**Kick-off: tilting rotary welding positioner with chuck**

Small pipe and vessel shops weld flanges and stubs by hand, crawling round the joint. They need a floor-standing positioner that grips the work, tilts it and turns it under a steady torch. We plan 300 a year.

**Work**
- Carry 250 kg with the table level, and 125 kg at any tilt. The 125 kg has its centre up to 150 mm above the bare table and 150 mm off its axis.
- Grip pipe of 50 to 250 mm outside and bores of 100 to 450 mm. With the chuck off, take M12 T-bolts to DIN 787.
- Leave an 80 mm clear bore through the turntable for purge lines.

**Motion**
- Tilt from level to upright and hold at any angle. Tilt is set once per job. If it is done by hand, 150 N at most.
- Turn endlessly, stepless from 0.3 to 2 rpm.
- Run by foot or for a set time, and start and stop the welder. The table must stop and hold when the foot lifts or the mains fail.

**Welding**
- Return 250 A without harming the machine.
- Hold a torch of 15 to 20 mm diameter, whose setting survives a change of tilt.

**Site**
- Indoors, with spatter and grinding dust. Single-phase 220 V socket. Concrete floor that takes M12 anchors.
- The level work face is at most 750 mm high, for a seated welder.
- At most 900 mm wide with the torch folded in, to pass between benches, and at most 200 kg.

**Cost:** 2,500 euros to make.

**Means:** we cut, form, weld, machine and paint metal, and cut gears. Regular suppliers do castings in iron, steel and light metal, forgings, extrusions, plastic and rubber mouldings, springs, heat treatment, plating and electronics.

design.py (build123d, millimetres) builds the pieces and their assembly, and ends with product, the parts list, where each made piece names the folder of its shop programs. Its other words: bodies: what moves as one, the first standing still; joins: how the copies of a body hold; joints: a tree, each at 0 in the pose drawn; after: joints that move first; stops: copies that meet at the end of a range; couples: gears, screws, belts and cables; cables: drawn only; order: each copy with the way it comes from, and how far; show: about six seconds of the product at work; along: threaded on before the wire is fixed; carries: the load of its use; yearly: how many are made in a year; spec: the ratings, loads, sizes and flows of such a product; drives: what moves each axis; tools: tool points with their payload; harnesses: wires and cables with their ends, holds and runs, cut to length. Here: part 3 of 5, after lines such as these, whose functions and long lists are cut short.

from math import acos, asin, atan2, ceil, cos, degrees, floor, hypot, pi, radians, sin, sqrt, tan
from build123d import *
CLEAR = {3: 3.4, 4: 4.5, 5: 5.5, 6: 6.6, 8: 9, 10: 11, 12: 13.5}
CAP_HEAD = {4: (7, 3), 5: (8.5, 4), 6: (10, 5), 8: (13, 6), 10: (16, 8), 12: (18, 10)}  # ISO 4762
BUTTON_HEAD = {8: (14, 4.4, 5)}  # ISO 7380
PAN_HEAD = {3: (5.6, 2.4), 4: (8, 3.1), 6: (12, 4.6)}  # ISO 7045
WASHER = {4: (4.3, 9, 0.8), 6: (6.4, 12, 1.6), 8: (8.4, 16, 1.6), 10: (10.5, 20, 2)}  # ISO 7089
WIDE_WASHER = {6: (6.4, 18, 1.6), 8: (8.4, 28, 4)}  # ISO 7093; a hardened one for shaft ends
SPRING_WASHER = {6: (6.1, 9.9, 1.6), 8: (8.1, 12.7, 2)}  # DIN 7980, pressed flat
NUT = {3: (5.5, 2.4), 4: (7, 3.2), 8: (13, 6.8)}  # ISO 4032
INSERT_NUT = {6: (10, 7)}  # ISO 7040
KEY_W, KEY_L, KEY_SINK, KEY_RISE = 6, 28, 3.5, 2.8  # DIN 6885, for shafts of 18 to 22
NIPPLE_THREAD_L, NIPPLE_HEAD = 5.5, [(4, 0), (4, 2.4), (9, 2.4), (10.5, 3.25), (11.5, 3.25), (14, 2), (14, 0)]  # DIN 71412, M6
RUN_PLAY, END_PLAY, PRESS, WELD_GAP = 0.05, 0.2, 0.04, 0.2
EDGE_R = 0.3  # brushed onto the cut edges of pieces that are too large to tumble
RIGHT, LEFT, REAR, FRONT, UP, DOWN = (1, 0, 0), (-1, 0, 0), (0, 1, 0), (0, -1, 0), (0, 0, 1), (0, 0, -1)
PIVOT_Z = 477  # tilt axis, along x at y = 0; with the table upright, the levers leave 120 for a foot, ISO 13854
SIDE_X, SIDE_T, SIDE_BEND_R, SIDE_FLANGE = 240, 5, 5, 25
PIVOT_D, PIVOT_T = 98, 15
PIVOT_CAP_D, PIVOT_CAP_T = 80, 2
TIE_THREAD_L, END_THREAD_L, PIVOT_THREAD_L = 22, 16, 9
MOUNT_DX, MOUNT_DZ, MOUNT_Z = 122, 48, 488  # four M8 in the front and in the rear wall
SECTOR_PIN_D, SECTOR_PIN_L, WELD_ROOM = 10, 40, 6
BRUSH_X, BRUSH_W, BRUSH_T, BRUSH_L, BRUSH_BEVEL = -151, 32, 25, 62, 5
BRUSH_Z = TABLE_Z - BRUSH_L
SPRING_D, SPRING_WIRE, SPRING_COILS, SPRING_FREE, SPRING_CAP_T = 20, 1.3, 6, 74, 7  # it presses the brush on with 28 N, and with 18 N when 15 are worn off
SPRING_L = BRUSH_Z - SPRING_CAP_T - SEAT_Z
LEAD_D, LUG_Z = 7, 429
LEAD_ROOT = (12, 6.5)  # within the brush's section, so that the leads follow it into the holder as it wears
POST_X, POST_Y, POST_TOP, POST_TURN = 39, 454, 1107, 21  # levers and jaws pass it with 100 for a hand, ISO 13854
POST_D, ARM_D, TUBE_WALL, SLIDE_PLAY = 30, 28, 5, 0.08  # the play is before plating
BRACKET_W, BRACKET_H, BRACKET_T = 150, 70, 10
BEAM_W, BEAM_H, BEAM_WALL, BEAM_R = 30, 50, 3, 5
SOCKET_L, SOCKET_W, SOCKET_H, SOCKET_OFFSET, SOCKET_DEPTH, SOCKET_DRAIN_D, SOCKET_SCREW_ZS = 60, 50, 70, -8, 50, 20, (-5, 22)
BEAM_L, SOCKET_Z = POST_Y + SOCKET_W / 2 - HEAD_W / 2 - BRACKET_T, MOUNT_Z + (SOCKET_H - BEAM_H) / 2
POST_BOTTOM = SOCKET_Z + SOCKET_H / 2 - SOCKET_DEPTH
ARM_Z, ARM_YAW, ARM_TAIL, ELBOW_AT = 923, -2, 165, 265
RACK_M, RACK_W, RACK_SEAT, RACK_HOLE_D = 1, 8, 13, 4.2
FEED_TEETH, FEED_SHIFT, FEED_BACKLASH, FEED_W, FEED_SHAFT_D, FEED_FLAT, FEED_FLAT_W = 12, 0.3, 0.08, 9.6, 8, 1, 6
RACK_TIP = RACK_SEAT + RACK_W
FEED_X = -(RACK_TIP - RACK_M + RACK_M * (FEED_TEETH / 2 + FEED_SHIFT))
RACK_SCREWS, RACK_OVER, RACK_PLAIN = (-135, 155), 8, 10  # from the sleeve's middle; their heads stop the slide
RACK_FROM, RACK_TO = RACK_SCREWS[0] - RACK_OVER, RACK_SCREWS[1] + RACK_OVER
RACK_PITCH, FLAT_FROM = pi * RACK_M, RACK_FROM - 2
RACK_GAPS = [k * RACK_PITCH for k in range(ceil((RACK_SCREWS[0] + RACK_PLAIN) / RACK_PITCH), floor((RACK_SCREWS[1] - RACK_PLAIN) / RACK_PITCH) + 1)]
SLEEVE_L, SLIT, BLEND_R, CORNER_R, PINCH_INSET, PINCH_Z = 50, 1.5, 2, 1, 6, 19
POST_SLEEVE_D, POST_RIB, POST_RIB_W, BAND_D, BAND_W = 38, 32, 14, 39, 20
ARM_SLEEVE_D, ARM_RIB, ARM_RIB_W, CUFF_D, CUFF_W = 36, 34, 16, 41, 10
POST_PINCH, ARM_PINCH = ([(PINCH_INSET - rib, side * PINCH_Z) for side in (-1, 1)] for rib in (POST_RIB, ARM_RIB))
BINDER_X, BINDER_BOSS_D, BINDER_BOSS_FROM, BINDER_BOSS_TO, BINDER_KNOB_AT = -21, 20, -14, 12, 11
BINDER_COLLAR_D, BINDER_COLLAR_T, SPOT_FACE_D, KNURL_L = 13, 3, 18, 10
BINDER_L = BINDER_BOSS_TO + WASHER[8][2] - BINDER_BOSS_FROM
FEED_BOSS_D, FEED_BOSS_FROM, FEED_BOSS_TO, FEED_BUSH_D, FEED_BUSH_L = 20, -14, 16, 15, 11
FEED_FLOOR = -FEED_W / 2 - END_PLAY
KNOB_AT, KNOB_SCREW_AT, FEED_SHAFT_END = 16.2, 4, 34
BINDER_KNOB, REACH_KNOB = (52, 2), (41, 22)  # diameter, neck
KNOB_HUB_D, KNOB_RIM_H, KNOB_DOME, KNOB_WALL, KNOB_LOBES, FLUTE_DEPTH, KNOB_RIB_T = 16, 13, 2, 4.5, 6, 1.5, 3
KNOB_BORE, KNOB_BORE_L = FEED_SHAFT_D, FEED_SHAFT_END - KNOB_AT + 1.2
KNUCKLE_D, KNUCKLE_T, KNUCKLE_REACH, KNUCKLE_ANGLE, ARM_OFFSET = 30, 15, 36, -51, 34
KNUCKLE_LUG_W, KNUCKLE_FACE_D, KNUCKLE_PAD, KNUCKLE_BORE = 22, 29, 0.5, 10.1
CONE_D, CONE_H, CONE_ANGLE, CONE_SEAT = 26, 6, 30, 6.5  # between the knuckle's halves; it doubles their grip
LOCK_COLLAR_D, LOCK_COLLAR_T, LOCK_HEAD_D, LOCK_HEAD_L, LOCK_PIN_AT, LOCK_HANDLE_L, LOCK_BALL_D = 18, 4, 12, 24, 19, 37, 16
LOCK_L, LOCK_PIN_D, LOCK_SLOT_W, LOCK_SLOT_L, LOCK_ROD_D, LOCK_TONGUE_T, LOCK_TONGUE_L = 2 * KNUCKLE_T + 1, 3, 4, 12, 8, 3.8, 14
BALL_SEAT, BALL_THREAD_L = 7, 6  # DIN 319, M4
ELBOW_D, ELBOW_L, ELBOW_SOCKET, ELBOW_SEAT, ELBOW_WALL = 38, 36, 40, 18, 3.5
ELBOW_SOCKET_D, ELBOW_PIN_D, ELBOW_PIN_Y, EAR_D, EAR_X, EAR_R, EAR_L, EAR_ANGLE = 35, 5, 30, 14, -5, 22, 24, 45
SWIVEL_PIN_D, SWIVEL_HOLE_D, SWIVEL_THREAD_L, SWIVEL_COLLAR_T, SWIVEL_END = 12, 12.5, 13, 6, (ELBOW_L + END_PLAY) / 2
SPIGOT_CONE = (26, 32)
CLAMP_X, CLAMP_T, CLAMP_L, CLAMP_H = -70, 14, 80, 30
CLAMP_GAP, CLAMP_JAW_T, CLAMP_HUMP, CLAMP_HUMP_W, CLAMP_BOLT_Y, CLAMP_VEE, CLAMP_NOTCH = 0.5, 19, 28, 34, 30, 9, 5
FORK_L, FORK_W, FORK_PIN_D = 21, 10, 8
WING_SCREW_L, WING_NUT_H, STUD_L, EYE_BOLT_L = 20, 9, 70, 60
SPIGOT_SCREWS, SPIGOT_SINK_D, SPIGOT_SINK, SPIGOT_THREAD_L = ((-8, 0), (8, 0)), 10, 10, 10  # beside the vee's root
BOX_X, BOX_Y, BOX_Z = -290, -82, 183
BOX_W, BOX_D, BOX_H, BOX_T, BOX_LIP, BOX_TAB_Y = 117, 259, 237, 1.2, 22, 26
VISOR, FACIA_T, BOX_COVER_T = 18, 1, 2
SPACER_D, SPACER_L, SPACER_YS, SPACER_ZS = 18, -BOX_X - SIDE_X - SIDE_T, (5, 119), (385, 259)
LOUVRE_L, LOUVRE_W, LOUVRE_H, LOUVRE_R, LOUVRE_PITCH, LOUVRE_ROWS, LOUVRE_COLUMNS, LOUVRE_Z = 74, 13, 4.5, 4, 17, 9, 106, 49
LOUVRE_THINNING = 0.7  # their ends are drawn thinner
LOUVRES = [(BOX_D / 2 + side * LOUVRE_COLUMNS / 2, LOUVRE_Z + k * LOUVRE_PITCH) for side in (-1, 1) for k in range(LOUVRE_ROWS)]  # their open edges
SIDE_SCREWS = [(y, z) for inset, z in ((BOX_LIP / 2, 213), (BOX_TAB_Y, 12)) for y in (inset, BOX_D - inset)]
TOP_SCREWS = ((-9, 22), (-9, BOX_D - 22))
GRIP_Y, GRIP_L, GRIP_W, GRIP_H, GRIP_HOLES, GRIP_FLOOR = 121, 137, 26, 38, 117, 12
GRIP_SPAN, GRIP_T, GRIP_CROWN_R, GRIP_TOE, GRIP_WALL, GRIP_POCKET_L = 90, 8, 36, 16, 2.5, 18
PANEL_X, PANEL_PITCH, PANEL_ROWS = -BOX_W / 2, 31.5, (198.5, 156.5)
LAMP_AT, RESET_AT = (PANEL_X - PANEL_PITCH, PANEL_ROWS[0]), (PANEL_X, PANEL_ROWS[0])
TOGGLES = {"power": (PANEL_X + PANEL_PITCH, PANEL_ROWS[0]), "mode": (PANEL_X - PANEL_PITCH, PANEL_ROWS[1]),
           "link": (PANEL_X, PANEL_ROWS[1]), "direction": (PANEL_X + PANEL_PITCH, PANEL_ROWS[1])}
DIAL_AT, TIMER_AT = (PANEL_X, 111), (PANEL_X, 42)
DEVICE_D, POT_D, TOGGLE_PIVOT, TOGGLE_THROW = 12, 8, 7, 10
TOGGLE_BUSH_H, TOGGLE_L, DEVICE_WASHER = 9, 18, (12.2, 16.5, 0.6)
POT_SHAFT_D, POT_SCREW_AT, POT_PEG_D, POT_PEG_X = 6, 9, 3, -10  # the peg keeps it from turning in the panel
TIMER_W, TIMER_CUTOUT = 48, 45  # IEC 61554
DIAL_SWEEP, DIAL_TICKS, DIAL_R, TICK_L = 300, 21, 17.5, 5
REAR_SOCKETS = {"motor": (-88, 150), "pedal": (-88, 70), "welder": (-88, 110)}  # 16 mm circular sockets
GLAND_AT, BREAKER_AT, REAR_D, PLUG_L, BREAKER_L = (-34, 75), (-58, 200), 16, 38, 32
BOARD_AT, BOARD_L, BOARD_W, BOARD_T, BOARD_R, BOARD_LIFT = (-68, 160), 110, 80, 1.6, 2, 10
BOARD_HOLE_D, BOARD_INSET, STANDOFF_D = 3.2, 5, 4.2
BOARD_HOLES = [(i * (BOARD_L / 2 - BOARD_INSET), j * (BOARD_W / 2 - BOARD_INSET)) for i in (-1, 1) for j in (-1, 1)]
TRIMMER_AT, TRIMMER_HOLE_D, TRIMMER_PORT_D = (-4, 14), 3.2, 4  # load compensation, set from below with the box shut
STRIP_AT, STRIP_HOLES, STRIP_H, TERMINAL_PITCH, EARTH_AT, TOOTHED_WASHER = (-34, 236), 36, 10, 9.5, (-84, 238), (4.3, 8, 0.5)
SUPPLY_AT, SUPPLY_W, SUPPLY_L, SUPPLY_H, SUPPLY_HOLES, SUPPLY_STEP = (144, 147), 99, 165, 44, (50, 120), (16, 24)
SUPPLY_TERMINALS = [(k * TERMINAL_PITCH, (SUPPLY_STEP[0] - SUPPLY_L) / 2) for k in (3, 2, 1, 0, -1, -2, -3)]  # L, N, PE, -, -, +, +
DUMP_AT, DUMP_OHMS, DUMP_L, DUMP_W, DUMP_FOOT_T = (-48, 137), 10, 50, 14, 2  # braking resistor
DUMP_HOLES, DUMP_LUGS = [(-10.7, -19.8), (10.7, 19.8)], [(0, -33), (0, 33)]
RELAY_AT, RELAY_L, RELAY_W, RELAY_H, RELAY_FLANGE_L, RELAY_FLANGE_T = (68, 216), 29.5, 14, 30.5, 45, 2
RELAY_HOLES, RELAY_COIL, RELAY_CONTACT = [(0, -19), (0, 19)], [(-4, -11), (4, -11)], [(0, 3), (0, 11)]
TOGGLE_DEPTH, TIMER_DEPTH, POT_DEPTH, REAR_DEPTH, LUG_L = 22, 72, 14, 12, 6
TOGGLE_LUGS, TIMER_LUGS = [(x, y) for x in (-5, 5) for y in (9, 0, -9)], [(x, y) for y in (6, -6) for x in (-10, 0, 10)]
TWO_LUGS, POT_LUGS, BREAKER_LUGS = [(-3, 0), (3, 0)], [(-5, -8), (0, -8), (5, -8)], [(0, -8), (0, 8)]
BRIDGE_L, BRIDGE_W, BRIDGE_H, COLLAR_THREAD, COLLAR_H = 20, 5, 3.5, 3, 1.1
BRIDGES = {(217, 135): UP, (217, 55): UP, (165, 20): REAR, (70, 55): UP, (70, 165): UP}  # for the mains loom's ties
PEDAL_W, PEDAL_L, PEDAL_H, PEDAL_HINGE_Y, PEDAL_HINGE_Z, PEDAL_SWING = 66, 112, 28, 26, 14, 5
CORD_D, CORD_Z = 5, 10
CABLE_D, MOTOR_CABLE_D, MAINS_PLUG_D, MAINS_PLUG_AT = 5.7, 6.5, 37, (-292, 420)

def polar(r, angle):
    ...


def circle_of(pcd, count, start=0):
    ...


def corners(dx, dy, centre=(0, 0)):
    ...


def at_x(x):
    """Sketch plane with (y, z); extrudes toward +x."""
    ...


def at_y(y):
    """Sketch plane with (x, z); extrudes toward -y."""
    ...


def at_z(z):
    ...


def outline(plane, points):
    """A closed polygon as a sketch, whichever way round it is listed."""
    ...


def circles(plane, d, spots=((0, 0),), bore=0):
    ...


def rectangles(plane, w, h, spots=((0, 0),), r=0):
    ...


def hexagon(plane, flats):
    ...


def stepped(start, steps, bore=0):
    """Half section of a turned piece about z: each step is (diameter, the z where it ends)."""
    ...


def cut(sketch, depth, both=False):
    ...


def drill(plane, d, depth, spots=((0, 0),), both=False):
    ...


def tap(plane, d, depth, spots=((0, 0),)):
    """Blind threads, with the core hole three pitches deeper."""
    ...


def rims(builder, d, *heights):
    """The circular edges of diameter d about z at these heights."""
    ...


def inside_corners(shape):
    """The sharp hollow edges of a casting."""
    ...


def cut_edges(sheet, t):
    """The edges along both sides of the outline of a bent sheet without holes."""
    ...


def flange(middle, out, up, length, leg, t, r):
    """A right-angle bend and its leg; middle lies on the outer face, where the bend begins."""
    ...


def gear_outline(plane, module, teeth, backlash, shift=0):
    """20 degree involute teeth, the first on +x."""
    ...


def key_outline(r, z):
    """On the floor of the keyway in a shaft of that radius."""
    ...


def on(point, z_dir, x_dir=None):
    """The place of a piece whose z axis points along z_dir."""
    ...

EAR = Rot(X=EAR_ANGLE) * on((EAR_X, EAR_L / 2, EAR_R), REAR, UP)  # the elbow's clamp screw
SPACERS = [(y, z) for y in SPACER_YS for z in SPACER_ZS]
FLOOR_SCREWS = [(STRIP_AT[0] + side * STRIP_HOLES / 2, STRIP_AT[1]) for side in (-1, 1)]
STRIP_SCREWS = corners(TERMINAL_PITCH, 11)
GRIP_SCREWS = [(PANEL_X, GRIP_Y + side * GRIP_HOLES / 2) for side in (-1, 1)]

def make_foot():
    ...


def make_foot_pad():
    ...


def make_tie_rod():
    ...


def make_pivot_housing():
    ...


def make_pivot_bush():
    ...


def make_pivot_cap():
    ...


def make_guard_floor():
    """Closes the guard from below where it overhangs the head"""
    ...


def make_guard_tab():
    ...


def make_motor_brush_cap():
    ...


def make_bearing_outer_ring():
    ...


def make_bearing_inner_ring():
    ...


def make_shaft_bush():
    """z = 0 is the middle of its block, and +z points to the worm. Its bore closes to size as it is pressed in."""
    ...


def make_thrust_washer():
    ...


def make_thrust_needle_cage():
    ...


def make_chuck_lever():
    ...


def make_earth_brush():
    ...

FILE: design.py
def make_brush_leads():
    """Four sleeved strands from the brush's shoulders to the lug; z = 0 is the brush's underside."""
    drop, brush = LUG_Z - BRUSH_Z, make_earth_brush()
    with BuildPart() as leads:
        for (x, y), root in zip(corners(2, LEAD_D + 0.4), corners(2 * LEAD_ROOT[0], 2 * LEAD_ROOT[1])):
            with BuildLine():
                path = Spline((*root, BRUSH_BEVEL), (x * 19, y, drop * 0.35), (x * 13, y, drop * 0.72), (x * 3.7, y, drop + 2), tangents=(DOWN, (-x * 0.25, 0, -1)))
            sweep(circles(at_z(BRUSH_BEVEL), LEAD_D, [root]), path)
        add(brush, mode=Mode.SUBTRACT)
        extrude(rectangles(at_z(drop), 16, 16, r=3), amount=4)
    return leads.part


def make_earth_lug():
    """Ring lug for 50 mm2 and an M10 bolt, hanging from z = 0."""
    with BuildPart() as lug:
        revolve(stepped(-15, [(14, 0)]))
        extrude(outline(Plane.XZ, [(-6, -13), (6, -13), (10, -30), (-10, -30)]), amount=1.5, both=True)
        extrude(circles(Plane.XZ, 21, [(0, -33)]), amount=1.5, both=True)
        drill(Plane.XZ, 10.5, 2, [(0, -33)], both=True)
    return lug.part


def make_spring_cap():
    """Keeps the welding current out of the spring."""
    with BuildPart() as cap:
        revolve(stepped(-3, [(SPRING_D - 2 * SPRING_WIRE - 0.5, 0), (SPRING_D, SPRING_CAP_T)]))
    return cap.part


def make_brush_spring():
    with BuildPart() as spring:
        extrude(circles(Plane.XY, SPRING_D, bore=SPRING_D - 2 * SPRING_WIRE), amount=SPRING_L)
    return spring.part


# ======== Torch stand

def make_bracket_plate():
    with BuildPart() as plate:
        extrude(rectangles(Plane.XY, BRACKET_W, BRACKET_H, r=3), amount=BRACKET_T)
        drill(Plane.XY, CLEAR[8], BRACKET_T, corners(MOUNT_DX, MOUNT_DZ))
    return plate.part


def make_bracket_beam():
    with BuildPart() as beam:
        with BuildSketch():
            RectangleRounded(BEAM_W, BEAM_H, BEAM_R)
            RectangleRounded(BEAM_W - 2 * BEAM_WALL, BEAM_H - 2 * BEAM_WALL, BEAM_R - BEAM_WALL, mode=Mode.SUBTRACT)
        extrude(amount=BEAM_L)
    return beam.part


def make_post_socket():
    with BuildPart() as socket:
        extrude(rectangles(Plane.XY, SOCKET_L, SOCKET_W, [(SOCKET_OFFSET, 0)]), amount=SOCKET_H / 2, both=True)
        drill(at_z(SOCKET_H / 2), POST_D, -SOCKET_DEPTH)
        Hole(SOCKET_DRAIN_D / 2)
        chamfer(rims(socket, POST_D, SOCKET_H / 2), 1)
        drill(Plane.XZ, 8, -SOCKET_W / 2, [(0, z) for z in SOCKET_SCREW_ZS])
    return socket.part


def ground_tube(d, start, end):
    with BuildPart() as tube:
        revolve(stepped(start, [(d - SLIDE_PLAY, end)], d - 2 * TUBE_WALL))
        chamfer(rims(tube, d - SLIDE_PLAY, start, end), 1)
    return tube.part


def make_post():
    return ground_tube(POST_D, 0, POST_TOP - POST_BOTTOM)


def make_torch_arm():
    with BuildPart() as arm:
        add(ground_tube(ARM_D, ELBOW_SEAT - ELBOW_AT, ARM_TAIL))
        cut(rectangles(at_x(-RACK_SEAT), ARM_D, ARM_TAIL - FLAT_FROM, [(0, (FLAT_FROM + ARM_TAIL) / 2)]), -TUBE_WALL)  # the rack's seat
        drill(Plane.YZ, 4, -ARM_D, [(0, z) for z in RACK_SCREWS])
        drill(Plane.XZ, ELBOW_PIN_D, ARM_D, [(0, ELBOW_PIN_Y - ELBOW_AT)], both=True)
    return arm.part


def make_arm_rack():
    """Square bar with its teeth toward -x."""
    depth = 2.25 * RACK_M
    mouth = RACK_PITCH / 2 + FEED_BACKLASH + 2 * RACK_M * tan(radians(20))
    root = mouth - 2 * depth * tan(radians(20))
    gap = [(0, -mouth / 2), (depth, -root / 2), (depth, root / 2), (0, mouth / 2)]
    teeth = [(x - RACK_W, z + middle) for middle in RACK_GAPS for x, z in gap]
    with BuildPart() as bar:
        extrude(outline(Plane.XZ, [(0, RACK_FROM), (-RACK_W, RACK_FROM), *teeth, (-RACK_W, RACK_TO), (0, RACK_TO)]), amount=RACK_W / 2, both=True)
        drill(Plane.YZ, RACK_HOLE_D, -RACK_W, [(0, z) for z in RACK_SCREWS])
    return bar.part

def sleeve_section(plane, d, rib, rib_w):
    """A sleeve with the rib that is slit."""
    with BuildSketch(plane) as section:
        Circle(d / 2)
        Rectangle(rib, rib_w, align=(Align.MAX, Align.CENTER))
        fillet([v for v in section.vertices() if v.X < 0], BLEND_R)
    return section.sketch


def slit_bore(d, screws):
    """Two screws draw the slit sleeve onto its tube, and set how stiffly it slides."""
    drill(Plane.XY, d, SLEEVE_L, both=True)
    cut(rectangles(Plane.YZ, SLIT, SLEEVE_L), -2 * d)
    drill(Plane.XZ, 4, d / 2, screws)
    drill(Plane.XZ, CLEAR[4], -d / 2, screws)


def post_sleeve_casting():
    eye = polar(KNUCKLE_REACH, KNUCKLE_ANGLE)
    with BuildPart() as casting:
        extrude(sleeve_section(Plane.XY, POST_SLEEVE_D, POST_RIB, POST_RIB_W), amount=SLEEVE_L / 2, both=True)
        with BuildSketch(at_z(-KNUCKLE_T)) as lug:
            Rectangle(KNUCKLE_REACH, KNUCKLE_LUG_W, KNUCKLE_ANGLE, align=(Align.MIN, Align.CENTER))
            with Locations(eye):
                Circle(KNUCKLE_D / 2)
            fillet([v for v in lug.edges().filter_by(GeomType.LINE).vertices() if Vector(v).length > POST_SLEEVE_D / 2], BLEND_R)
        extrude(amount=KNUCKLE_T - KNUCKLE_PAD)
        fillet(inside_corners(casting.part), BLEND_R)
        extrude(circles(at_y(BINDER_BOSS_TO), BINDER_BOSS_D, [(BINDER_X, 0)]), amount=BINDER_BOSS_TO - BINDER_BOSS_FROM)
        fillet(inside_corners(casting.part), CORNER_R)
        extrude(circles(Plane.XY, KNUCKLE_FACE_D, [eye]), amount=-KNUCKLE_PAD)
        Cylinder(BAND_D / 2, BAND_W)
    return casting.part


def make_post_sleeve():
    eye = [polar(KNUCKLE_REACH, KNUCKLE_ANGLE)]
    with BuildPart() as sleeve:
        add(post_sleeve_casting())
        drill(Plane.XY, KNUCKLE_FACE_D, -END_PLAY, eye)  # only the cone bears
        extrude(circles(Plane.XY, CONE_D, eye), amount=-CONE_SEAT, taper=CONE_ANGLE, mode=Mode.SUBTRACT)
        drill(Plane.XY, KNUCKLE_BORE, -KNUCKLE_T, eye)
        slit_bore(POST_D, POST_PINCH)
        drill(Plane.XZ, 8, POST_D, [(BINDER_X, 0)])
        drill(Plane.XZ, CLEAR[8], -POST_D, [(BINDER_X, 0)])
        drill(at_y(BINDER_BOSS_TO), SPOT_FACE_D, -POST_D, [(BINDER_X, 0)])
    return sleeve.part


def arm_sleeve_casting():
    cuff = [(0, 0), (CUFF_D / 2, 0), (CUFF_D / 2, CUFF_W), (0, CUFF_W + CUFF_D)]
    with BuildPart() as casting:
        extrude(sleeve_section(Plane.XY, ARM_SLEEVE_D, ARM_RIB, ARM_RIB_W), amount=SLEEVE_L / 2, both=True)
        with BuildSketch(at_y(KNUCKLE_T)) as lug:
            Rectangle(ARM_OFFSET, KNUCKLE_LUG_W, align=(Align.MIN, Align.CENTER))
            with Locations((ARM_OFFSET, 0)):
                Circle(KNUCKLE_D / 2)
            fillet(lug.vertices().group_by(Axis.X)[1], BLEND_R)
        extrude(amount=KNUCKLE_T - KNUCKLE_PAD)
        fillet(inside_corners(casting.part), BLEND_R)
        extrude(circles(at_y(FEED_BOSS_TO), FEED_BOSS_D, [(FEED_X, 0)]), amount=FEED_BOSS_TO - FEED_BOSS_FROM)
        fillet(inside_corners(casting.part), CORNER_R)
        extrude(circles(Plane.XZ, KNUCKLE_FACE_D, [(ARM_OFFSET, 0)]), amount=-KNUCKLE_PAD)
        revolve(outline(Plane.XZ, [(r, z - SLEEVE_L / 2) for r, z in cuff]))
    return casting.part


def make_arm_sleeve():
    with BuildPart() as sleeve:
        add(arm_sleeve_casting())
        extrude(circles(Plane.XZ, CONE_D, [(ARM_OFFSET, 0)]), amount=CONE_H, taper=CONE_ANGLE)
        drill(Plane.XZ, 10, KNUCKLE_T, [(ARM_OFFSET, 0)], both=True)
        slit_bore(ARM_D, ARM_PINCH)
        cut(rectangles(Plane.YZ, RACK_W + END_PLAY, SLEEVE_L), -RACK_TIP - END_PLAY)
        drill(at_y(FEED_BOSS_TO), FEED_SHAFT_D, FEED_BOSS_TO - FEED_BOSS_FROM, [(FEED_X, 0)])
        drill(at_y(FEED_BOSS_TO), FEED_BUSH_D, FEED_BOSS_TO - FEED_FLOOR, [(FEED_X, 0)])
    return sleeve.part


def make_feed_pinion():
    with BuildPart() as pinion:
        revolve(stepped(FEED_BOSS_FROM - 1, [(FEED_SHAFT_D - RUN_PLAY, FEED_SHAFT_END)]))
        chamfer(rims(pinion, FEED_SHAFT_D - RUN_PLAY, FEED_BOSS_FROM - 1, FEED_SHAFT_END), 0.5)
        extrude(gear_outline(Plane.XY, RACK_M, FEED_TEETH, FEED_BACKLASH, FEED_SHIFT), amount=FEED_W / 2, both=True)
        cut(rectangles(at_x(FEED_SHAFT_D / 2), FEED_SHAFT_D, FEED_FLAT_W, [(0, KNOB_AT + KNOB_SCREW_AT)]), -FEED_FLAT)  # for the set screw
    return pinion.part


def make_feed_bush():
    with BuildPart() as bush:
        revolve(stepped(0, [(FEED_BUSH_D + PRESS, FEED_BUSH_L)], FEED_SHAFT_D))
        chamfer(rims(bush, FEED_BUSH_D + PRESS, 0), 0.5)
    return bush.part


def knob_casting(d, neck):
    """Lobed and domed, with three pockets toward its sleeve; z = 0 is the hub's end."""
    top = neck + KNOB_RIM_H
    with BuildPart() as casting:
        with BuildSketch(Plane.XZ) as section:
            with BuildLine():
                Polyline((0, top + KNOB_DOME), (0, 0), (KNOB_HUB_D / 2, 0), (KNOB_HUB_D / 2, neck), (d / 2, neck), (d / 2, top))
                TangentArc((0, top + KNOB_DOME), (d / 2, top), tangent=(1, 0))
            make_face()
            fillet([v for v in section.vertices() if v.X > 1 and v.Y > 0], CORNER_R)
        revolve()
        with BuildSketch() as flutes:
            with PolarLocations(d / 2, KNOB_LOBES):
                Rectangle(d / 4, d * sin(pi / KNOB_LOBES / 2))
            Circle(d / 2 - FLUTE_DEPTH, mode=Mode.SUBTRACT)
            fillet(flutes.vertices(), CORNER_R)
        extrude(amount=top + KNOB_DOME, mode=Mode.SUBTRACT)
        with BuildSketch() as pockets:
            add(circles(Plane.XY, d - 2 * KNOB_WALL, bore=KNOB_HUB_D + 2))
            with PolarLocations(d / 2, 3):
                Rectangle(d, KNOB_RIB_T, mode=Mode.SUBTRACT)
            fillet(pockets.vertices(), BLEND_R)
        extrude(amount=top - KNOB_RIB_T, mode=Mode.SUBTRACT)
        fillet(inside_corners(casting.part), 1.5)
    return casting.part


def make_binder_knob():
    with BuildPart() as knob:
        add(knob_casting(*BINDER_KNOB))
        drill(Plane.XY, KNOB_BORE, KNURL_L + 1)
    return knob.part


def make_reach_knob():
    with BuildPart() as knob:
        add(knob_casting(*REACH_KNOB))
        drill(Plane.XY, KNOB_BORE, KNOB_BORE_L)
        drill(Plane.YZ, 4, KNOB_HUB_D / 2, [(0, KNOB_SCREW_AT)])
    return knob.part


def make_binder_screw():
    """Draws the post sleeve shut; z = 0 is under its collar, and the knob is pressed on its knurled end."""
    shank, end = KNOB_BORE + PRESS, BINDER_KNOB_AT + KNURL_L
    with BuildPart() as screw:
        revolve(stepped(-BINDER_L, [(8, 0), (BINDER_COLLAR_D, BINDER_COLLAR_T), (shank, end)]))
        chamfer(rims(screw, 8, -BINDER_L) + rims(screw, shank, end) + rims(screw, BINDER_COLLAR_D, BINDER_COLLAR_T), 1)
    return screw.part


def make_lock_screw():
    with BuildPart() as screw:
        revolve(stepped(-LOCK_L, [(10, 0), (LOCK_COLLAR_D, LOCK_COLLAR_T), (LOCK_HEAD_D, LOCK_HEAD_L)]))
        chamfer(rims(screw, 10, -LOCK_L) + rims(screw, LOCK_COLLAR_D, LOCK_COLLAR_T) + rims(screw, LOCK_HEAD_D, LOCK_HEAD_L), 1)
        cut(rectangles(at_z(LOCK_HEAD_L), LOCK_SLOT_W, LOCK_HEAD_D), -LOCK_SLOT_L)
        drill(Plane.YZ, LOCK_PIN_D, LOCK_HEAD_D, [(0, LOCK_PIN_AT)], both=True)
    return screw.part


def make_lock_handle():
    """Hangs from its pin at z = 0, and is swung out to turn the lock screw."""
    with BuildPart() as handle:
        revolve(stepped(-LOCK_ROD_D / 2, [(LOCK_ROD_D, LOCK_HANDLE_L), (4, LOCK_HANDLE_L + BALL_THREAD_L)]))
        chamfer(rims(handle, 4, LOCK_HANDLE_L + BALL_THREAD_L), 0.5)
        cut(rectangles(at_z(-LOCK_ROD_D / 2), LOCK_ROD_D - LOCK_TONGUE_T, LOCK_ROD_D, circle_of(LOCK_ROD_D, 2)), LOCK_TONGUE_L)
        drill(Plane.YZ, LOCK_PIN_D + END_PLAY, LOCK_ROD_D, both=True)
    return handle.part


def make_ball_knob():
    with BuildPart() as ball:
        with Locations((0, 0, BALL_SEAT)):
            Sphere(LOCK_BALL_D / 2)
        split(bisect_by=Plane.XY)
        drill(Plane.XY, 4, BALL_THREAD_L + 1.5)
        drill(Plane.XY, CLEAR[4], 1.5)
    return ball.part


def elbow_casting():
    with BuildPart() as casting:
        extrude(circles(Plane.YZ, ELBOW_D), amount=ELBOW_L / 2, both=True)
        fillet(casting.edges().filter_by(GeomType.CIRCLE).group_by(Axis.X)[-1], 3)
        extrude(circles(Plane.XZ, ELBOW_SOCKET_D), amount=-ELBOW_SOCKET)
        extrude(circles(Plane(EAR), EAR_D), amount=-EAR_L)
    return casting.part


def make_torch_elbow():
    with BuildPart() as elbow:
        add(elbow_casting())
        drill(at_x(-ELBOW_L / 2), ARM_D, ELBOW_L - ELBOW_WALL)
        drill(Plane.YZ, SWIVEL_HOLE_D, ELBOW_L)
        drill(at_y(ELBOW_SEAT), ARM_D, -ELBOW_SOCKET)
        cut(rectangles(Plane.XY.rotated((EAR_ANGLE, 0, 0)), ELBOW_L, SLIT), ELBOW_D)  # through the end wall too, so that fingers can draw it shut
        drill(Plane(EAR), 6, -EAR_L)
        drill(Plane(EAR), CLEAR[6], -EAR_L / 2)
        drill(Plane.XY, ELBOW_PIN_D, ELBOW_D, [(0, ELBOW_PIN_Y)], both=True)  # cross pin through the arm
    return elbow.part


def make_swivel_spigot():
    """Carries the torch clamp and turns in the elbow; z = 0 is the elbow's middle."""
    face, back, collar = -SWIVEL_END, CLAMP_X + CLAMP_T, -SWIVEL_END - SWIVEL_COLLAR_T
    journal, inner = ARM_D - RUN_PLAY, ELBOW_L / 2 - ELBOW_WALL - 1
    with BuildPart() as spigot:
        revolve(stepped(collar, [(ELBOW_D, face), (journal, inner), (SWIVEL_PIN_D, SWIVEL_END)]))
        chamfer(rims(spigot, ELBOW_D, collar, face) + rims(spigot, journal, inner), 1)
        revolve(outline(Plane.XZ, [(0, back), (SPIGOT_CONE[0] / 2, back), (SPIGOT_CONE[1] / 2, collar), (0, collar)]))
        tap(at_z(SWIVEL_END), 6, -SWIVEL_THREAD_L)
        tap(at_z(back), 5, SPIGOT_THREAD_L, SPIGOT_SCREWS)
    return spigot.part


def torch_clamp_casting():
    """The fixed half; x = 0 faces the loose one."""
    with BuildPart() as casting:
        extrude(rectangles(Plane.YZ, CLAMP_L, CLAMP_H), amount=CLAMP_T)
        cut(outline(Plane.XY, [(0, -CLAMP_VEE), (CLAMP_NOTCH, 0), (0, CLAMP_VEE)]), CLAMP_H, both=True)
        fillet([e for e in casting.edges().filter_by(Axis.Z) if e.center().X > 1], BLEND_R)
    return casting.part


def make_torch_clamp():
    with BuildPart() as clamp:
        add(torch_clamp_casting())
        drill(Plane.YZ, 10, CLAMP_T, [(CLAMP_BOLT_Y, 0)])
        drill(Plane.YZ, CLEAR[8], CLAMP_T, [(-CLAMP_BOLT_Y, 0)])
        drill(Plane.YZ, CLEAR[5], CLAMP_T, SPIGOT_SCREWS)
        drill(Plane.YZ, SPIGOT_SINK_D, SPIGOT_SINK, SPIGOT_SCREWS)
    return clamp.part


def clamp_cap_casting():
    """The loose half; x = 0 faces the fixed one."""
    half = [(0, CLAMP_VEE), (0, CLAMP_L / 2), (-CLAMP_JAW_T, CLAMP_L / 2), (-CLAMP_JAW_T, CLAMP_HUMP_W / 2 + 1), (-CLAMP_HUMP, CLAMP_HUMP_W / 2)]
    with BuildPart() as casting:
        extrude(outline(Plane.XY, [(-CLAMP_VEE, 0)] + half + [(x, -y) for x, y in half[::-1]]), amount=CLAMP_H / 2, both=True)
        fillet([e for e in casting.edges().filter_by(Axis.Z) if e.center().X < -1], BLEND_R)
        cut(rectangles(Plane.YZ, 2 * FORK_L, FORK_W, [(-CLAMP_L / 2, 0)], r=1), -CLAMP_HUMP)  # for the eye bolt
    return casting.part


def make_torch_clamp_cap():
    with BuildPart() as cap:
        add(clamp_cap_casting())
        drill(Plane.XY, FORK_PIN_D, CLAMP_H, [(-CLAMP_JAW_T / 2, -CLAMP_BOLT_Y)], both=True)
        drill(Plane.YZ, CLEAR[10], -CLAMP_JAW_T, [(CLAMP_BOLT_Y, 0)])
    return cap.part


def make_eye_bolt():
    """DIN 444 M8 x 60 along +z from the eye."""
    with BuildPart() as bolt:
        extrude(circles(Plane.YZ, 18), amount=4.5, both=True)
        extrude(circles(Plane.XY, 8), amount=EYE_BOLT_L)
        drill(Plane.YZ, 8.1, 5, both=True)
    return bolt.part


def wings(span, height, thick):
    for side in (-1, 1):
        with BuildSketch(Plane.XZ) as wing:
            Polygon(*[(side * x, z) for x, z in ((4, 1), (span / 2, 2 * height / 3), (span / 2, height), (span / 3, height), (4, height / 2))][::side], align=None)
            fillet([v for v in wing.vertices() if abs(v.X) > 5], 2.5)
        extrude(wing.sketch, amount=thick / 2, both=True)


def make_wing_nut():
    with BuildPart() as nut:
        revolve(outline(Plane.XZ, [(0, 0), (9, 0), (7, WING_NUT_H), (0, WING_NUT_H)]))
        wings(34, 17, 4)
        drill(Plane.XY, 10, 20)
    return nut.part


def make_wing_screw():
    with BuildPart() as screw:
        revolve(stepped(-WING_SCREW_L, [(6, 0), (11, 6)]))
        wings(26, 14, 2.5)
    return screw.part


# ======== Control box

def panel_holes(plane, depth):
    drill(plane, DEVICE_D + 0.2, depth, [LAMP_AT, RESET_AT, *TOGGLES.values()])
    drill(plane, POT_D + 0.2, depth, [DIAL_AT])
    cut(rectangles(plane, TIMER_CUTOUT + 0.3, TIMER_CUTOUT + 0.3, [TIMER_AT]), depth)


def tapped_collars(plane, way, spots):
    """Threads in collars drawn inward from the outer face."""
    extrude(circles(plane, COLLAR_THREAD + BOX_T, spots), amount=way * (BOX_T + COLLAR_H))
    drill(plane, COLLAR_THREAD, way * (BOX_T + COLLAR_H), spots)


def make_box_chassis(brushed=True):
    t, bend = BOX_T, 2 * BOX_T
    high, deep = BOX_H - 2 * bend - 1.2, BOX_D - 2 * bend - 1.2
    with BuildPart() as chassis:
        extrude(rectangles(Plane.YZ, BOX_D - 2 * bend, BOX_H - 2 * bend, [(BOX_D / 2, BOX_H / 2)]), amount=-t)
        for y, way in ((0, 1), (BOX_D, -1)):  # front and rear wall, each with a lip for the cover
            flange((0, y + way * bend, BOX_H / 2), (0, -way, 0), LEFT, high, BOX_W - bend, t, t)
            flange((bend - BOX_W, y, (BOX_H + BOX_LIP) / 2), LEFT, (0, way, 0), high - BOX_LIP, BOX_LIP, t, t)
        flange((0, BOX_D / 2, bend), DOWN, LEFT, deep, BOX_W - bend, t, t)  # floor
        for y, _ in SIDE_SCREWS[2:]:
            flange((bend - BOX_W, y, 0), LEFT, UP, 2 * BOX_TAB_Y - BOX_D + deep, BOX_LIP, t, t)
        flange((0, BOX_D / 2, BOX_H - bend), UP, LEFT, deep, BOX_LIP, t, t)
        if brushed:
            fillet([edge for edge in cut_edges(chassis, t) if edge.length > BOX_LIP - t], EDGE_R)
        tapped_collars(at_x(-BOX_W), 1, SIDE_SCREWS)
        tapped_collars(at_z(BOX_H), -1, TOP_SCREWS)
        tapped_collars(Plane.XY, 1, FLOOR_SCREWS)
        panel_holes(Plane.XZ, -t)
        drill(Plane.XZ, POT_PEG_D + 0.2, -t, [(DIAL_AT[0] + POT_PEG_X, DIAL_AT[1])])
        drill(at_y(BOX_D), REAR_D + 0.2, t, [GLAND_AT, *REAR_SOCKETS.values()])
        drill(at_y(BOX_D), DEVICE_D + 0.2, t, [BREAKER_AT])
        drill(at_y(BOX_D), COLLAR_THREAD + 0.6, t, [(DUMP_AT[0] + x, DUMP_AT[1] + z) for x, z in DUMP_HOLES])
        drill(Plane.YZ, CLEAR[6], -t, [(y - BOX_Y, z - BOX_Z) for y, z in SPACERS])
        drill(Plane.YZ, CLEAR[4], -t, corners(*SUPPLY_HOLES, SUPPLY_AT))
        drill(Plane.YZ, COLLAR_THREAD + 0.6, -t, [(RELAY_AT[0] + y, RELAY_AT[1] + z) for z, y in RELAY_HOLES])
        for d, spots in ((STANDOFF_D, BOARD_HOLES), (TRIMMER_PORT_D, [TRIMMER_AT])):
            drill(Plane.XY, d, t, [(BOARD_AT[0] + v, BOARD_AT[1] - u) for u, v in spots])
        drill(Plane.XY, 4, t, [EARTH_AT])
        hump = [(-BRIDGE_L / 2, 0), (BRIDGE_H - BRIDGE_L / 2, BRIDGE_H), (BRIDGE_L / 2 - BRIDGE_H, BRIDGE_H), (BRIDGE_L / 2, 0)]
        for spot, along in BRIDGES.items():
            for x, mode in ((-t, Mode.ADD), (0, Mode.SUBTRACT)):
                extrude(outline(Plane((x, *spot), along, Vector(along).cross(Vector(LEFT))), hump), amount=BRIDGE_W / 2, both=True, mode=mode)
    return chassis.part


def louvre_hood(length, r):
    """Stands on z = 0 and is open at y = 0. Its slopes are flat, as the turret's tool forms them"""
    ends = outline(Plane.XZ, [(0, length / 2), *[(side * (length / 2 + LOUVRE_R), -LOUVRE_R) for side in (-1, 1)]])
    with BuildPart() as hood:
        extrude(outline(Plane.YZ, [(0, LOUVRE_H), (LOUVRE_W, 0), (LOUVRE_W, -LOUVRE_R), (0, -LOUVRE_R)]), amount=LOUVRE_L, both=True)
        extrude(ends, amount=-LOUVRE_W, mode=Mode.INTERSECT)
        fillet(hood.faces().sort_by(Axis.Z)[-1].edges().filter_by(Axis.X, reverse=True), r)
        split(bisect_by=Plane.XY)
    return hood.part


def make_box_cover():
    t = BOX_COVER_T
    with BuildPart() as cover:
        extrude(rectangles(at_z(BOX_H), BOX_W - t, BOX_D + VISOR, [((t - BOX_W) / 2, (BOX_D - VISOR) / 2)]), amount=t)
        flange((t - BOX_W, (BOX_D - VISOR) / 2, BOX_H + t), LEFT, DOWN, BOX_D + VISOR, BOX_H + t, t, t)
        cut(outline(at_x(-BOX_W), [(-VISOR, BOX_H - t), (-VISOR, 0), (-2, 0)]), -t)
        for x, length, r, mode in ((-BOX_W - t, LOUVRE_L - 2 * LOUVRE_THINNING, LOUVRE_R, Mode.ADD), (-BOX_W, LOUVRE_L, t, Mode.SUBTRACT)):
            hood = louvre_hood(length, r)
            with Locations(*[on((x, y, z), LEFT, FRONT) for y, z in LOUVRES]):
                add(hood, mode=mode)
        drill(at_x(-BOX_W), COLLAR_THREAD + 0.6, -t, SIDE_SCREWS)
        drill(at_z(BOX_H), COLLAR_THREAD + 0.6, t, TOP_SCREWS)
        drill(at_z(BOX_H), CLEAR[6], t, GRIP_SCREWS)
    return cover.part


def make_facia():
    with BuildPart() as facia:
        extrude(rectangles(Plane.XY, BOX_W - 1, BOX_H - 1, [(PANEL_X, BOX_H / 2)], r=1), amount=FACIA_T)
        panel_holes(Plane.XY, FACIA_T)
        with BuildSketch(at_z(FACIA_T)):  # the speed dial's ticks
            with Locations(DIAL_AT), PolarLocations(DIAL_R, DIAL_TICKS, 90 - DIAL_SWEEP / 2, DIAL_SWEEP, endpoint=True):
                Rectangle(TICK_L, 0.4)
        extrude(amount=-0.3, mode=Mode.SUBTRACT)
    return facia.part


def make_box_spacer():
    with BuildPart() as spacer:
        revolve(stepped(0, [(SPACER_D, SPACER_L)]))
        tap(Plane.XY, 6, END_THREAD_L)
        tap(at_z(SPACER_L), 6, -END_THREAD_L)
    return spacer.part


def make_speed_board():
    with BuildPart() as board:
        extrude(rectangles(Plane.XY, BOARD_L, BOARD_W, r=BOARD_R), amount=BOARD_T)
        drill(Plane.XY, BOARD_HOLE_D, BOARD_T, BOARD_HOLES)
        drill(Plane.XY, TRIMMER_HOLE_D, BOARD_T, [TRIMMER_AT])
    return board.part


def make_box_handle():
    half = [(GRIP_L / 2, 0), (GRIP_L / 2, GRIP_TOE), (GRIP_L / 2 - GRIP_POCKET_L, GRIP_H + 1)]
    with BuildPart() as handle:
        extrude(outline(Plane.YZ, half + [(-y, z) for y, z in half[::-1]]), amount=GRIP_W / 2, both=True)
        extrude(circles(Plane.XZ, 2 * GRIP_CROWN_R, [(0, GRIP_H - GRIP_CROWN_R)]), amount=GRIP_L, both=True, mode=Mode.INTERSECT)
        cut(rectangles(Plane.YZ, GRIP_SPAN, 2 * (GRIP_H - GRIP_T), r=3), GRIP_W, both=True)
        with BuildSketch(at_z(GRIP_FLOOR)) as pockets:
            with Locations(*circle_of(GRIP_L - 2 * GRIP_WALL - GRIP_POCKET_L, 2, 90)):
                Rectangle(GRIP_W - 2 * GRIP_WALL, GRIP_POCKET_L)
            fillet([v for v in pockets.vertices() if abs(v.Y) < GRIP_HOLES / 2], 4)
        extrude(amount=GRIP_H, mode=Mode.SUBTRACT)
        drill(Plane.XY, CLEAR[6], GRIP_FLOOR, circle_of(GRIP_HOLES, 2, 90))
    return handle.part


# Panel devices: z = 0 is the facia's face, the body lies below.
PANEL_T = FACIA_T + BOX_T


def lugs(z, spots, width=3):
    extrude(rectangles(at_z(z), width, 0.8, spots), amount=-LUG_L)


def terminal_screws(plane, spots):
    extrude(circles(plane, 6.5, spots), amount=2.5)
    cut(rectangles(plane.offset(2.5), 1, 6.5, spots), -1)


def make_toggle_switch():
    with BuildPart() as switch:
        extrude(rectangles(at_z(-TOGGLE_DEPTH), 19, 29), amount=TOGGLE_DEPTH - PANEL_T)
        lugs(-TOGGLE_DEPTH, TOGGLE_LUGS)
        extrude(circles(at_z(-PANEL_T), DEVICE_D), amount=PANEL_T + TOGGLE_BUSH_H)
        chamfer(rims(switch, DEVICE_D, TOGGLE_BUSH_H), 1)
        drill(at_z(TOGGLE_PIVOT - 3.1), 6.1, TOGGLE_BUSH_H)
    return switch.part


def make_toggle_lever():
    with BuildPart() as lever:
        Sphere(3)
        revolve(outline(Plane.XZ, [(0, 0), (1.6, 0), (2.3, TOGGLE_L), (0, TOGGLE_L)]))
        with Locations((0, 0, TOGGLE_L)):
            Sphere(2.45)
    return lever.part


def make_lamp_body():
    with BuildPart() as body:
        revolve(stepped(-TOGGLE_DEPTH, [(DEVICE_D, 0), (16, 4)]))
        lugs(-TOGGLE_DEPTH, TWO_LUGS)
        chamfer(rims(body, 16, 4), 1)
    return body.part


def make_lamp_lens():
    with BuildPart() as lens:
        revolve(stepped(4, [(12, 8)]))
        fillet(rims(lens, 12, 8), 2)
    return lens.part


def make_reset_body():
    with BuildPart() as body:
        revolve(stepped(-TOGGLE_DEPTH, [(DEVICE_D, 0), (18, 6)]))
        lugs(-TOGGLE_DEPTH, TWO_LUGS)
        revolve(outline(Plane.XZ, [(9, 1), (9, 6), (7, 6)]), mode=Mode.SUBTRACT)  # conical bezel
        drill(at_z(6), 12.6, -5)
    return body.part


def make_reset_button():
    with BuildPart() as button:
        revolve(stepped(3, [(12.5, 10)]))
        fillet(rims(button, 12.5, 10), 1)
    return button.part


def make_potentiometer():
    with BuildPart() as pot:
        revolve(stepped(-POT_DEPTH, [(24, -PANEL_T), (POT_D, 4)]))
        extrude(circles(at_z(-PANEL_T), POT_PEG_D, [(POT_PEG_X, 0)]), amount=BOX_T)
        lugs(-POT_DEPTH, POT_LUGS)
        drill(at_z(4), POT_SHAFT_D + 0.1, -12)
    return pot.part


def make_potentiometer_shaft():
    with BuildPart() as shaft:
        revolve(stepped(-7.9, [(POT_SHAFT_D, 14)]))
    return shaft.part


def make_speed_knob():
    with BuildPart() as knob:
        revolve(stepped(1, [(27, 5), (23, 17)]))
        drill(at_z(5), 8, 12, circle_of(28.5, 6))
        drill(at_z(1), 15, 3.5)
        drill(at_z(1), POT_SHAFT_D, 13)
        drill(Plane.XZ, 4, 14, [(0, POT_SCREW_AT)])
        drill(at_z(17), 15, -0.5)
        cut(rectangles(at_z(17), 0.8, 5, [(0, 10)]), -0.5)  # pointer
        cut(rectangles(at_z(5), 0.8, 1, [(0, 11.5)]), 12)
    return knob.part


def make_speed_knob_cap():
    with BuildPart() as cap:
        revolve(stepped(16.5, [(15, 17.2)]))
    return cap.part


def make_timer():
    with BuildPart() as timer:
        extrude(rectangles(Plane.XY, TIMER_CUTOUT, TIMER_CUTOUT), amount=-TIMER_DEPTH)
        terminal_screws(-at_z(-TIMER_DEPTH), TIMER_LUGS)
        extrude(rectangles(Plane.XY, TIMER_W, TIMER_W, r=1), amount=8)
        cut(rectangles(at_z(8), 32, 12, [(0, 13)]), -1)
        cut(rectangles(at_z(8), 36, 17, [(0, -10)]), -1)
        with Locations((0, -10, 8)), GridLocations(7, 11, 5, 2):  # keys of the five digits
            Box(4, 3, 2)
    return timer.part


def make_timer_display():
    with BuildPart() as display:
        extrude(rectangles(at_z(7), 32, 12, [(0, 13)]), amount=1)
    return display.part


def make_timer_window():
    with BuildPart() as window:
        extrude(rectangles(Plane.XY, TIMER_W + 3, TIMER_W + 3, r=2), amount=13)
        cut(rectangles(Plane.XY, TIMER_W, TIMER_W, r=1), 11.5)
        extrude(rectangles(at_z(3), 7, 3, [(-15, TIMER_W / 2 + 2), (15, TIMER_W / 2 + 2)]), amount=5)
    return window.part


def make_timer_clip():
    with BuildPart() as clip:
        extrude(rectangles(at_z(-PANEL_T), TIMER_CUTOUT + 5, TIMER_CUTOUT + 12, r=2), amount=-10)
        cut(rectangles(at_z(-PANEL_T), TIMER_CUTOUT, TIMER_CUTOUT), -10)
    return clip.part


def make_rear_socket():
    with BuildPart() as socket:
        revolve(stepped(-REAR_DEPTH, [(REAR_D, 0), (19, 2), (REAR_D, 9)]))
        drill(at_z(9), 12.5, -8)
    return socket.part


def make_cable_plug():
    with BuildPart() as plug:
        revolve(stepped(3, [(19, 13), (15, 30), (11, PLUG_L)]))
        drill(at_z(3), REAR_D, 6)
    return plug.part


def make_breaker():
    with BuildPart() as breaker:
        extrude(rectangles(at_z(-BOX_T), 15, 29), amount=-BREAKER_L)
        lugs(-BOX_T - BREAKER_L, BREAKER_LUGS, 6.3)
        revolve(stepped(-BOX_T, [(DEVICE_D, 8), (7, 13)]))
    return breaker.part


def make_mains_gland():
    with BuildPart() as gland:
        revolve(stepped(-8, [(REAR_D, 0), (15.2, 5.5), (21.2, 25)]))
        chamfer(rims(gland, 21.2, 25), 3)
        extrude(hexagon(Plane.XY, 19), amount=3.5)
        Hole(CABLE_D / 2)
    return gland.part


def make_mains_plug():
    """CEE 7/7; the cord enters at z = 0."""
    with BuildPart() as plug:
        revolve(outline(Plane.XZ, [(0, 0), (4.5, 0), (6, 20), (14, 42), (MAINS_PLUG_D / 2, 46), (MAINS_PLUG_D / 2, 64), (0, 64)]))
        extrude(circles(at_z(64), 4.8, circle_of(19, 2)), amount=19)
        fillet(plug.edges().group_by(Axis.Z)[-1], 1.5)
        cut(rectangles(at_z(64), 5, 5, circle_of(MAINS_PLUG_D, 2, 90)), -17)  # earth contacts
    return plug.part


def make_power_supply():
    """Stands on z = 0; its terminals lie on a step toward -y."""
    step_l, step_h = SUPPLY_STEP
    with BuildPart() as supply:
        extrude(rectangles(Plane.XY, SUPPLY_W, SUPPLY_L), amount=SUPPLY_H)
        cut(rectangles(at_z(step_h), SUPPLY_W, 2 * step_l, [(0, -SUPPLY_L / 2)]), SUPPLY_H)
        terminal_screws(at_z(step_h), SUPPLY_TERMINALS)
        cut(rectangles(at_z(SUPPLY_H), 3, 40, [(8 * k, y) for k in range(-5, 6) for y in (-36, 46)]), -1)  # vents
        drill(Plane.XY, 4, 6, corners(*SUPPLY_HOLES))
    return supply.part


def make_braking_resistor():
    with BuildPart() as resistor:
        extrude(rectangles(Plane.XY, DUMP_W, DUMP_L), amount=DUMP_W)
        cut(rectangles(at_z(DUMP_W), 1.5, DUMP_L, [(3 * k, 0) for k in (-1, 0, 1)]), -1.5)  # fins
        extrude(rectangles(Plane.XY, 9, 9, DUMP_HOLES), amount=DUMP_FOOT_T)
        drill(Plane.XY, 3.2, DUMP_FOOT_T, DUMP_HOLES)
        extrude(circles(Plane.XZ, 2, [(0, DUMP_W / 2)]), amount=DUMP_LUGS[1][1] + 2, both=True)
    return resistor.part

def make_mains_relay():
    """Stands on its flange, with the coil's tabs toward -y."""
    with BuildPart() as relay:
        extrude(rectangles(Plane.XY, RELAY_W, RELAY_FLANGE_L, r=2), amount=RELAY_FLANGE_T)
        extrude(rectangles(Plane.XY, RELAY_W, RELAY_L), amount=RELAY_H)
        lugs(RELAY_H + LUG_L, RELAY_COIL, 2.8)
        lugs(RELAY_H + LUG_L, RELAY_CONTACT, 4.8)
        drill(Plane.XY, CLEAR[3], RELAY_FLANGE_T, RELAY_HOLES)
    return relay.part


def make_terminal_strip():
    with BuildPart() as strip:
        extrude(rectangles(Plane.XY, STRIP_HOLES + 10, 22), amount=4)
        extrude(rectangles(Plane.XY, 2 * TERMINAL_PITCH + 1, 22), amount=STRIP_H)
        extrude(rectangles(at_z(STRIP_H), 1, 22, [(k * TERMINAL_PITCH, 0) for k in (-1, 0, 1)]), amount=6)  # barriers
        terminal_screws(at_z(STRIP_H), STRIP_SCREWS)
        drill(Plane.XY, CLEAR[COLLAR_THREAD], 4, circle_of(STRIP_HOLES, 2))
        drill(Plane.XY, 5, 1.5, circle_of(STRIP_HOLES, 2))
    return strip.part


def make_pedal_base():
    wide, front, rear = PEDAL_W - 4, 12 - PEDAL_L / 2, PEDAL_L / 2 - 2
    with BuildPart() as base:
        extrude(outline(Plane.YZ, [(front, 0), (rear, 0), (rear, PEDAL_H - 1.5), (PEDAL_HINGE_Y, PEDAL_H - 2), (front, PEDAL_H - 7.6)]), amount=wide / 2, both=True)
        fillet(base.edges().filter_by(Axis.Z), 14)
        extrude(circles(Plane.YZ, 4, [(PEDAL_HINGE_Y, PEDAL_HINGE_Z)]), amount=PEDAL_W / 2 + 0.2, both=True)
        for side in (-1, 1):
            extrude(circles(at_x(side * (PEDAL_W / 2 + 0.2)), 7, [(PEDAL_HINGE_Y, PEDAL_HINGE_Z)]), amount=side * 2)
        extrude(circles(at_y(rear), 9, [(0, CORD_Z)]), amount=-5)  # cord grip
    return base.part


def make_pedal_treadle():
    skirt = PEDAL_H - 12
    with BuildPart() as treadle:
        extrude(rectangles(at_z(skirt), PEDAL_W, PEDAL_L, r=2), amount=PEDAL_H - skirt)
        fillet(treadle.edges().group_by(Axis.Z)[-1], 1.5)
        extrude(circles(Plane.YZ, 16, [(PEDAL_HINGE_Y, PEDAL_HINGE_Z)]), amount=PEDAL_W / 2, both=True)
        cut(rectangles(Plane.XY, PEDAL_W - 3, PEDAL_L, [(0, 1.5)]), PEDAL_H - 1.5)
        drill(Plane.YZ, 4.1, PEDAL_W, [(PEDAL_HINGE_Y, PEDAL_HINGE_Z)], both=True)
        with Locations((0, -19, PEDAL_H)), GridLocations(0, 4.2, 1, 16):  # tread
            Box(PEDAL_W - 6, 2.2, 2)
    return treadle.part


# ======== Standard parts

def make_cap_screw(d, length):
    head, key = CAP_HEAD[d]
    with BuildPart() as screw:
        revolve(stepped(-length, [(d, 0), (head, d)]))
        chamfer(rims(screw, head, d) + rims(screw, d, -length), 0.08 * d)
        cut(hexagon(at_z(d), key), -0.55 * d)
    return screw.part


def make_button_screw(d, length):
    head, height, key = BUTTON_HEAD[d]
    with BuildPart() as screw:
        revolve(stepped(-length, [(d, 0), (head, height)]))
        fillet(rims(screw, head, height), 0.85 * height)
        cut(hexagon(at_z(height), key), -0.6 * height)
    return screw.part


def make_pan_screw(d, length):
    head, height = PAN_HEAD[d]
    with BuildPart() as screw:
        revolve(stepped(-length, [(d, 0), (head, height)]))
        fillet(rims(screw, head, height), 0.55 * height)
        for w, h in ((d, d / 5), (d / 5, d)):
            cut(rectangles(at_z(height), w, h), -0.6 * height)
    return screw.part


def make_set_screw(d, length):
    with BuildPart() as screw:
        revolve(stepped(-length, [(d, 0)]))
        chamfer(rims(screw, d, -length), 0.1 * d)
        cut(hexagon(Plane.XY, d / 2), -0.4 * d)
    return screw.part


def make_washer(bore, outside, thick):
    with BuildPart() as washer:
        extrude(circles(Plane.XY, outside, bore=bore), amount=thick)
    return washer.part


def make_spring_washer(bore, outside, thick):
    with BuildPart() as washer:
        add(make_washer(bore, outside, thick))
        cut(rectangles(Plane.XY, outside, thick / 3, [(outside / 2, 0)]), thick)
    return washer.part


def make_nut(d, flats, height):
    with BuildPart() as nut:
        extrude(hexagon(Plane.XY, flats), amount=height)
        Hole(d / 2)
    return nut.part


def make_pin(d, length):
    with BuildPart() as pin:
        revolve(stepped(0, [(d, length)], 0.6 * d))
        chamfer(rims(pin, d, 0, length), 0.1 * d)
    return pin.part


def make_grease_nipple():
    """Right-angled; its head points along +x."""
    with BuildPart() as nipple:
        extrude(circles(Plane.XY, 6), amount=-NIPPLE_THREAD_L)
        extrude(rectangles(Plane.XY, 9, 9, r=1), amount=12.5)
        revolve(outline(at_z(8), NIPPLE_HEAD), Axis((0, 0, 8), RIGHT))
    return nipple.part


def make_straight_nipple():
    with BuildPart() as nipple:
        extrude(circles(Plane.XY, 6), amount=-NIPPLE_THREAD_L)
        extrude(hexagon(Plane.XY, 7), amount=4)
        revolve(outline(Plane.XZ, [(r, z) for z, r in NIPPLE_HEAD]))
    return nipple.part


def make_stud(d, length):
    with BuildPart() as stud:
        extrude(circles(Plane.XY, d), amount=length)
    return stud.part


def make_key():
    with BuildPart() as key:
        extrude(key_outline(0, 0), amount=KEY_W)
    return key.part


if __name__ == "__main__":
    foot, foot_pad, tie_rod, guard_floor = make_foot(), make_foot_pad(), make_tie_rod(), make_guard_floor()
    pivot_housing, pivot_bush, pivot_cap = make_pivot_housing(), make_pivot_bush(), make_pivot_cap()
    shaft_bush, nipple, sector_pin = make_shaft_bush(), make_grease_nipple(), make_pin(SECTOR_PIN_D, SECTOR_PIN_L)
    thrust_washer, needle_cage = make_thrust_washer(), make_thrust_needle_cage()
    outer_ring, inner_ring, brush_cap, guard_tab = make_bearing_outer_ring(), make_bearing_inner_ring(), make_motor_brush_cap(), make_guard_tab()
    chuck_lever, button_screw, key, toggle_washer = make_chuck_lever(), make_button_screw(8, 16), make_key(), make_washer(*DEVICE_WASHER)
    box_spacer, toggle, toggle_lever, rear_socket, cable_plug = make_box_spacer(), make_toggle_switch(), make_toggle_lever(), make_rear_socket(), make_cable_plug()
    cap = {size: make_cap_screw(*size) for size in ((4, 14), (4, 16), (5, 12), (6, 10), (6, 12), (6, 16), (6, 25), (6, 45), (8, 16), (8, 20), (8, 25), (10, 20), (10, 30), (12, 60))}
    pan = {size: make_pan_screw(*size) for size in ((3, 6), (3, 8), (4, 6), (4, 12), (6, 12), (6, 16), (6, 25))}
    washer = {d: make_washer(*sizes) for d, sizes in WASHER.items()}
    spring_washer = {d: make_spring_washer(*sizes) for d, sizes in SPRING_WASHER.items()}
    nut = {d: make_nut(d, *sizes) for d, sizes in NUT.items()}
    wide_washer = {d: make_washer(*sizes) for d, sizes in WIDE_WASHER.items()}
    standoff, toothed_washer, insert_nut = make_washer(3, STANDOFF_D, BOARD_LIFT), make_washer(*TOOTHED_WASHER), make_nut(6, *INSERT_NUT[6])
    post_screw, knob_screw, device_nut, rear_nut = make_set_screw(8, 12), make_set_screw(4, 5), make_nut(DEVICE_D, 14, 2.5), make_nut(REAR_D, 19, 3)

    sides = (-1, 1)
    pivots = [on((side * (SIDE_X + SIDE_T), 0, PIVOT_Z), (side, 0, 0), (0, side, 0)) for side in sides]
    cap_seats = [place * Pos(Z=PIVOT_T + END_PLAY + PIVOT_CAP_T) for place in pivots]
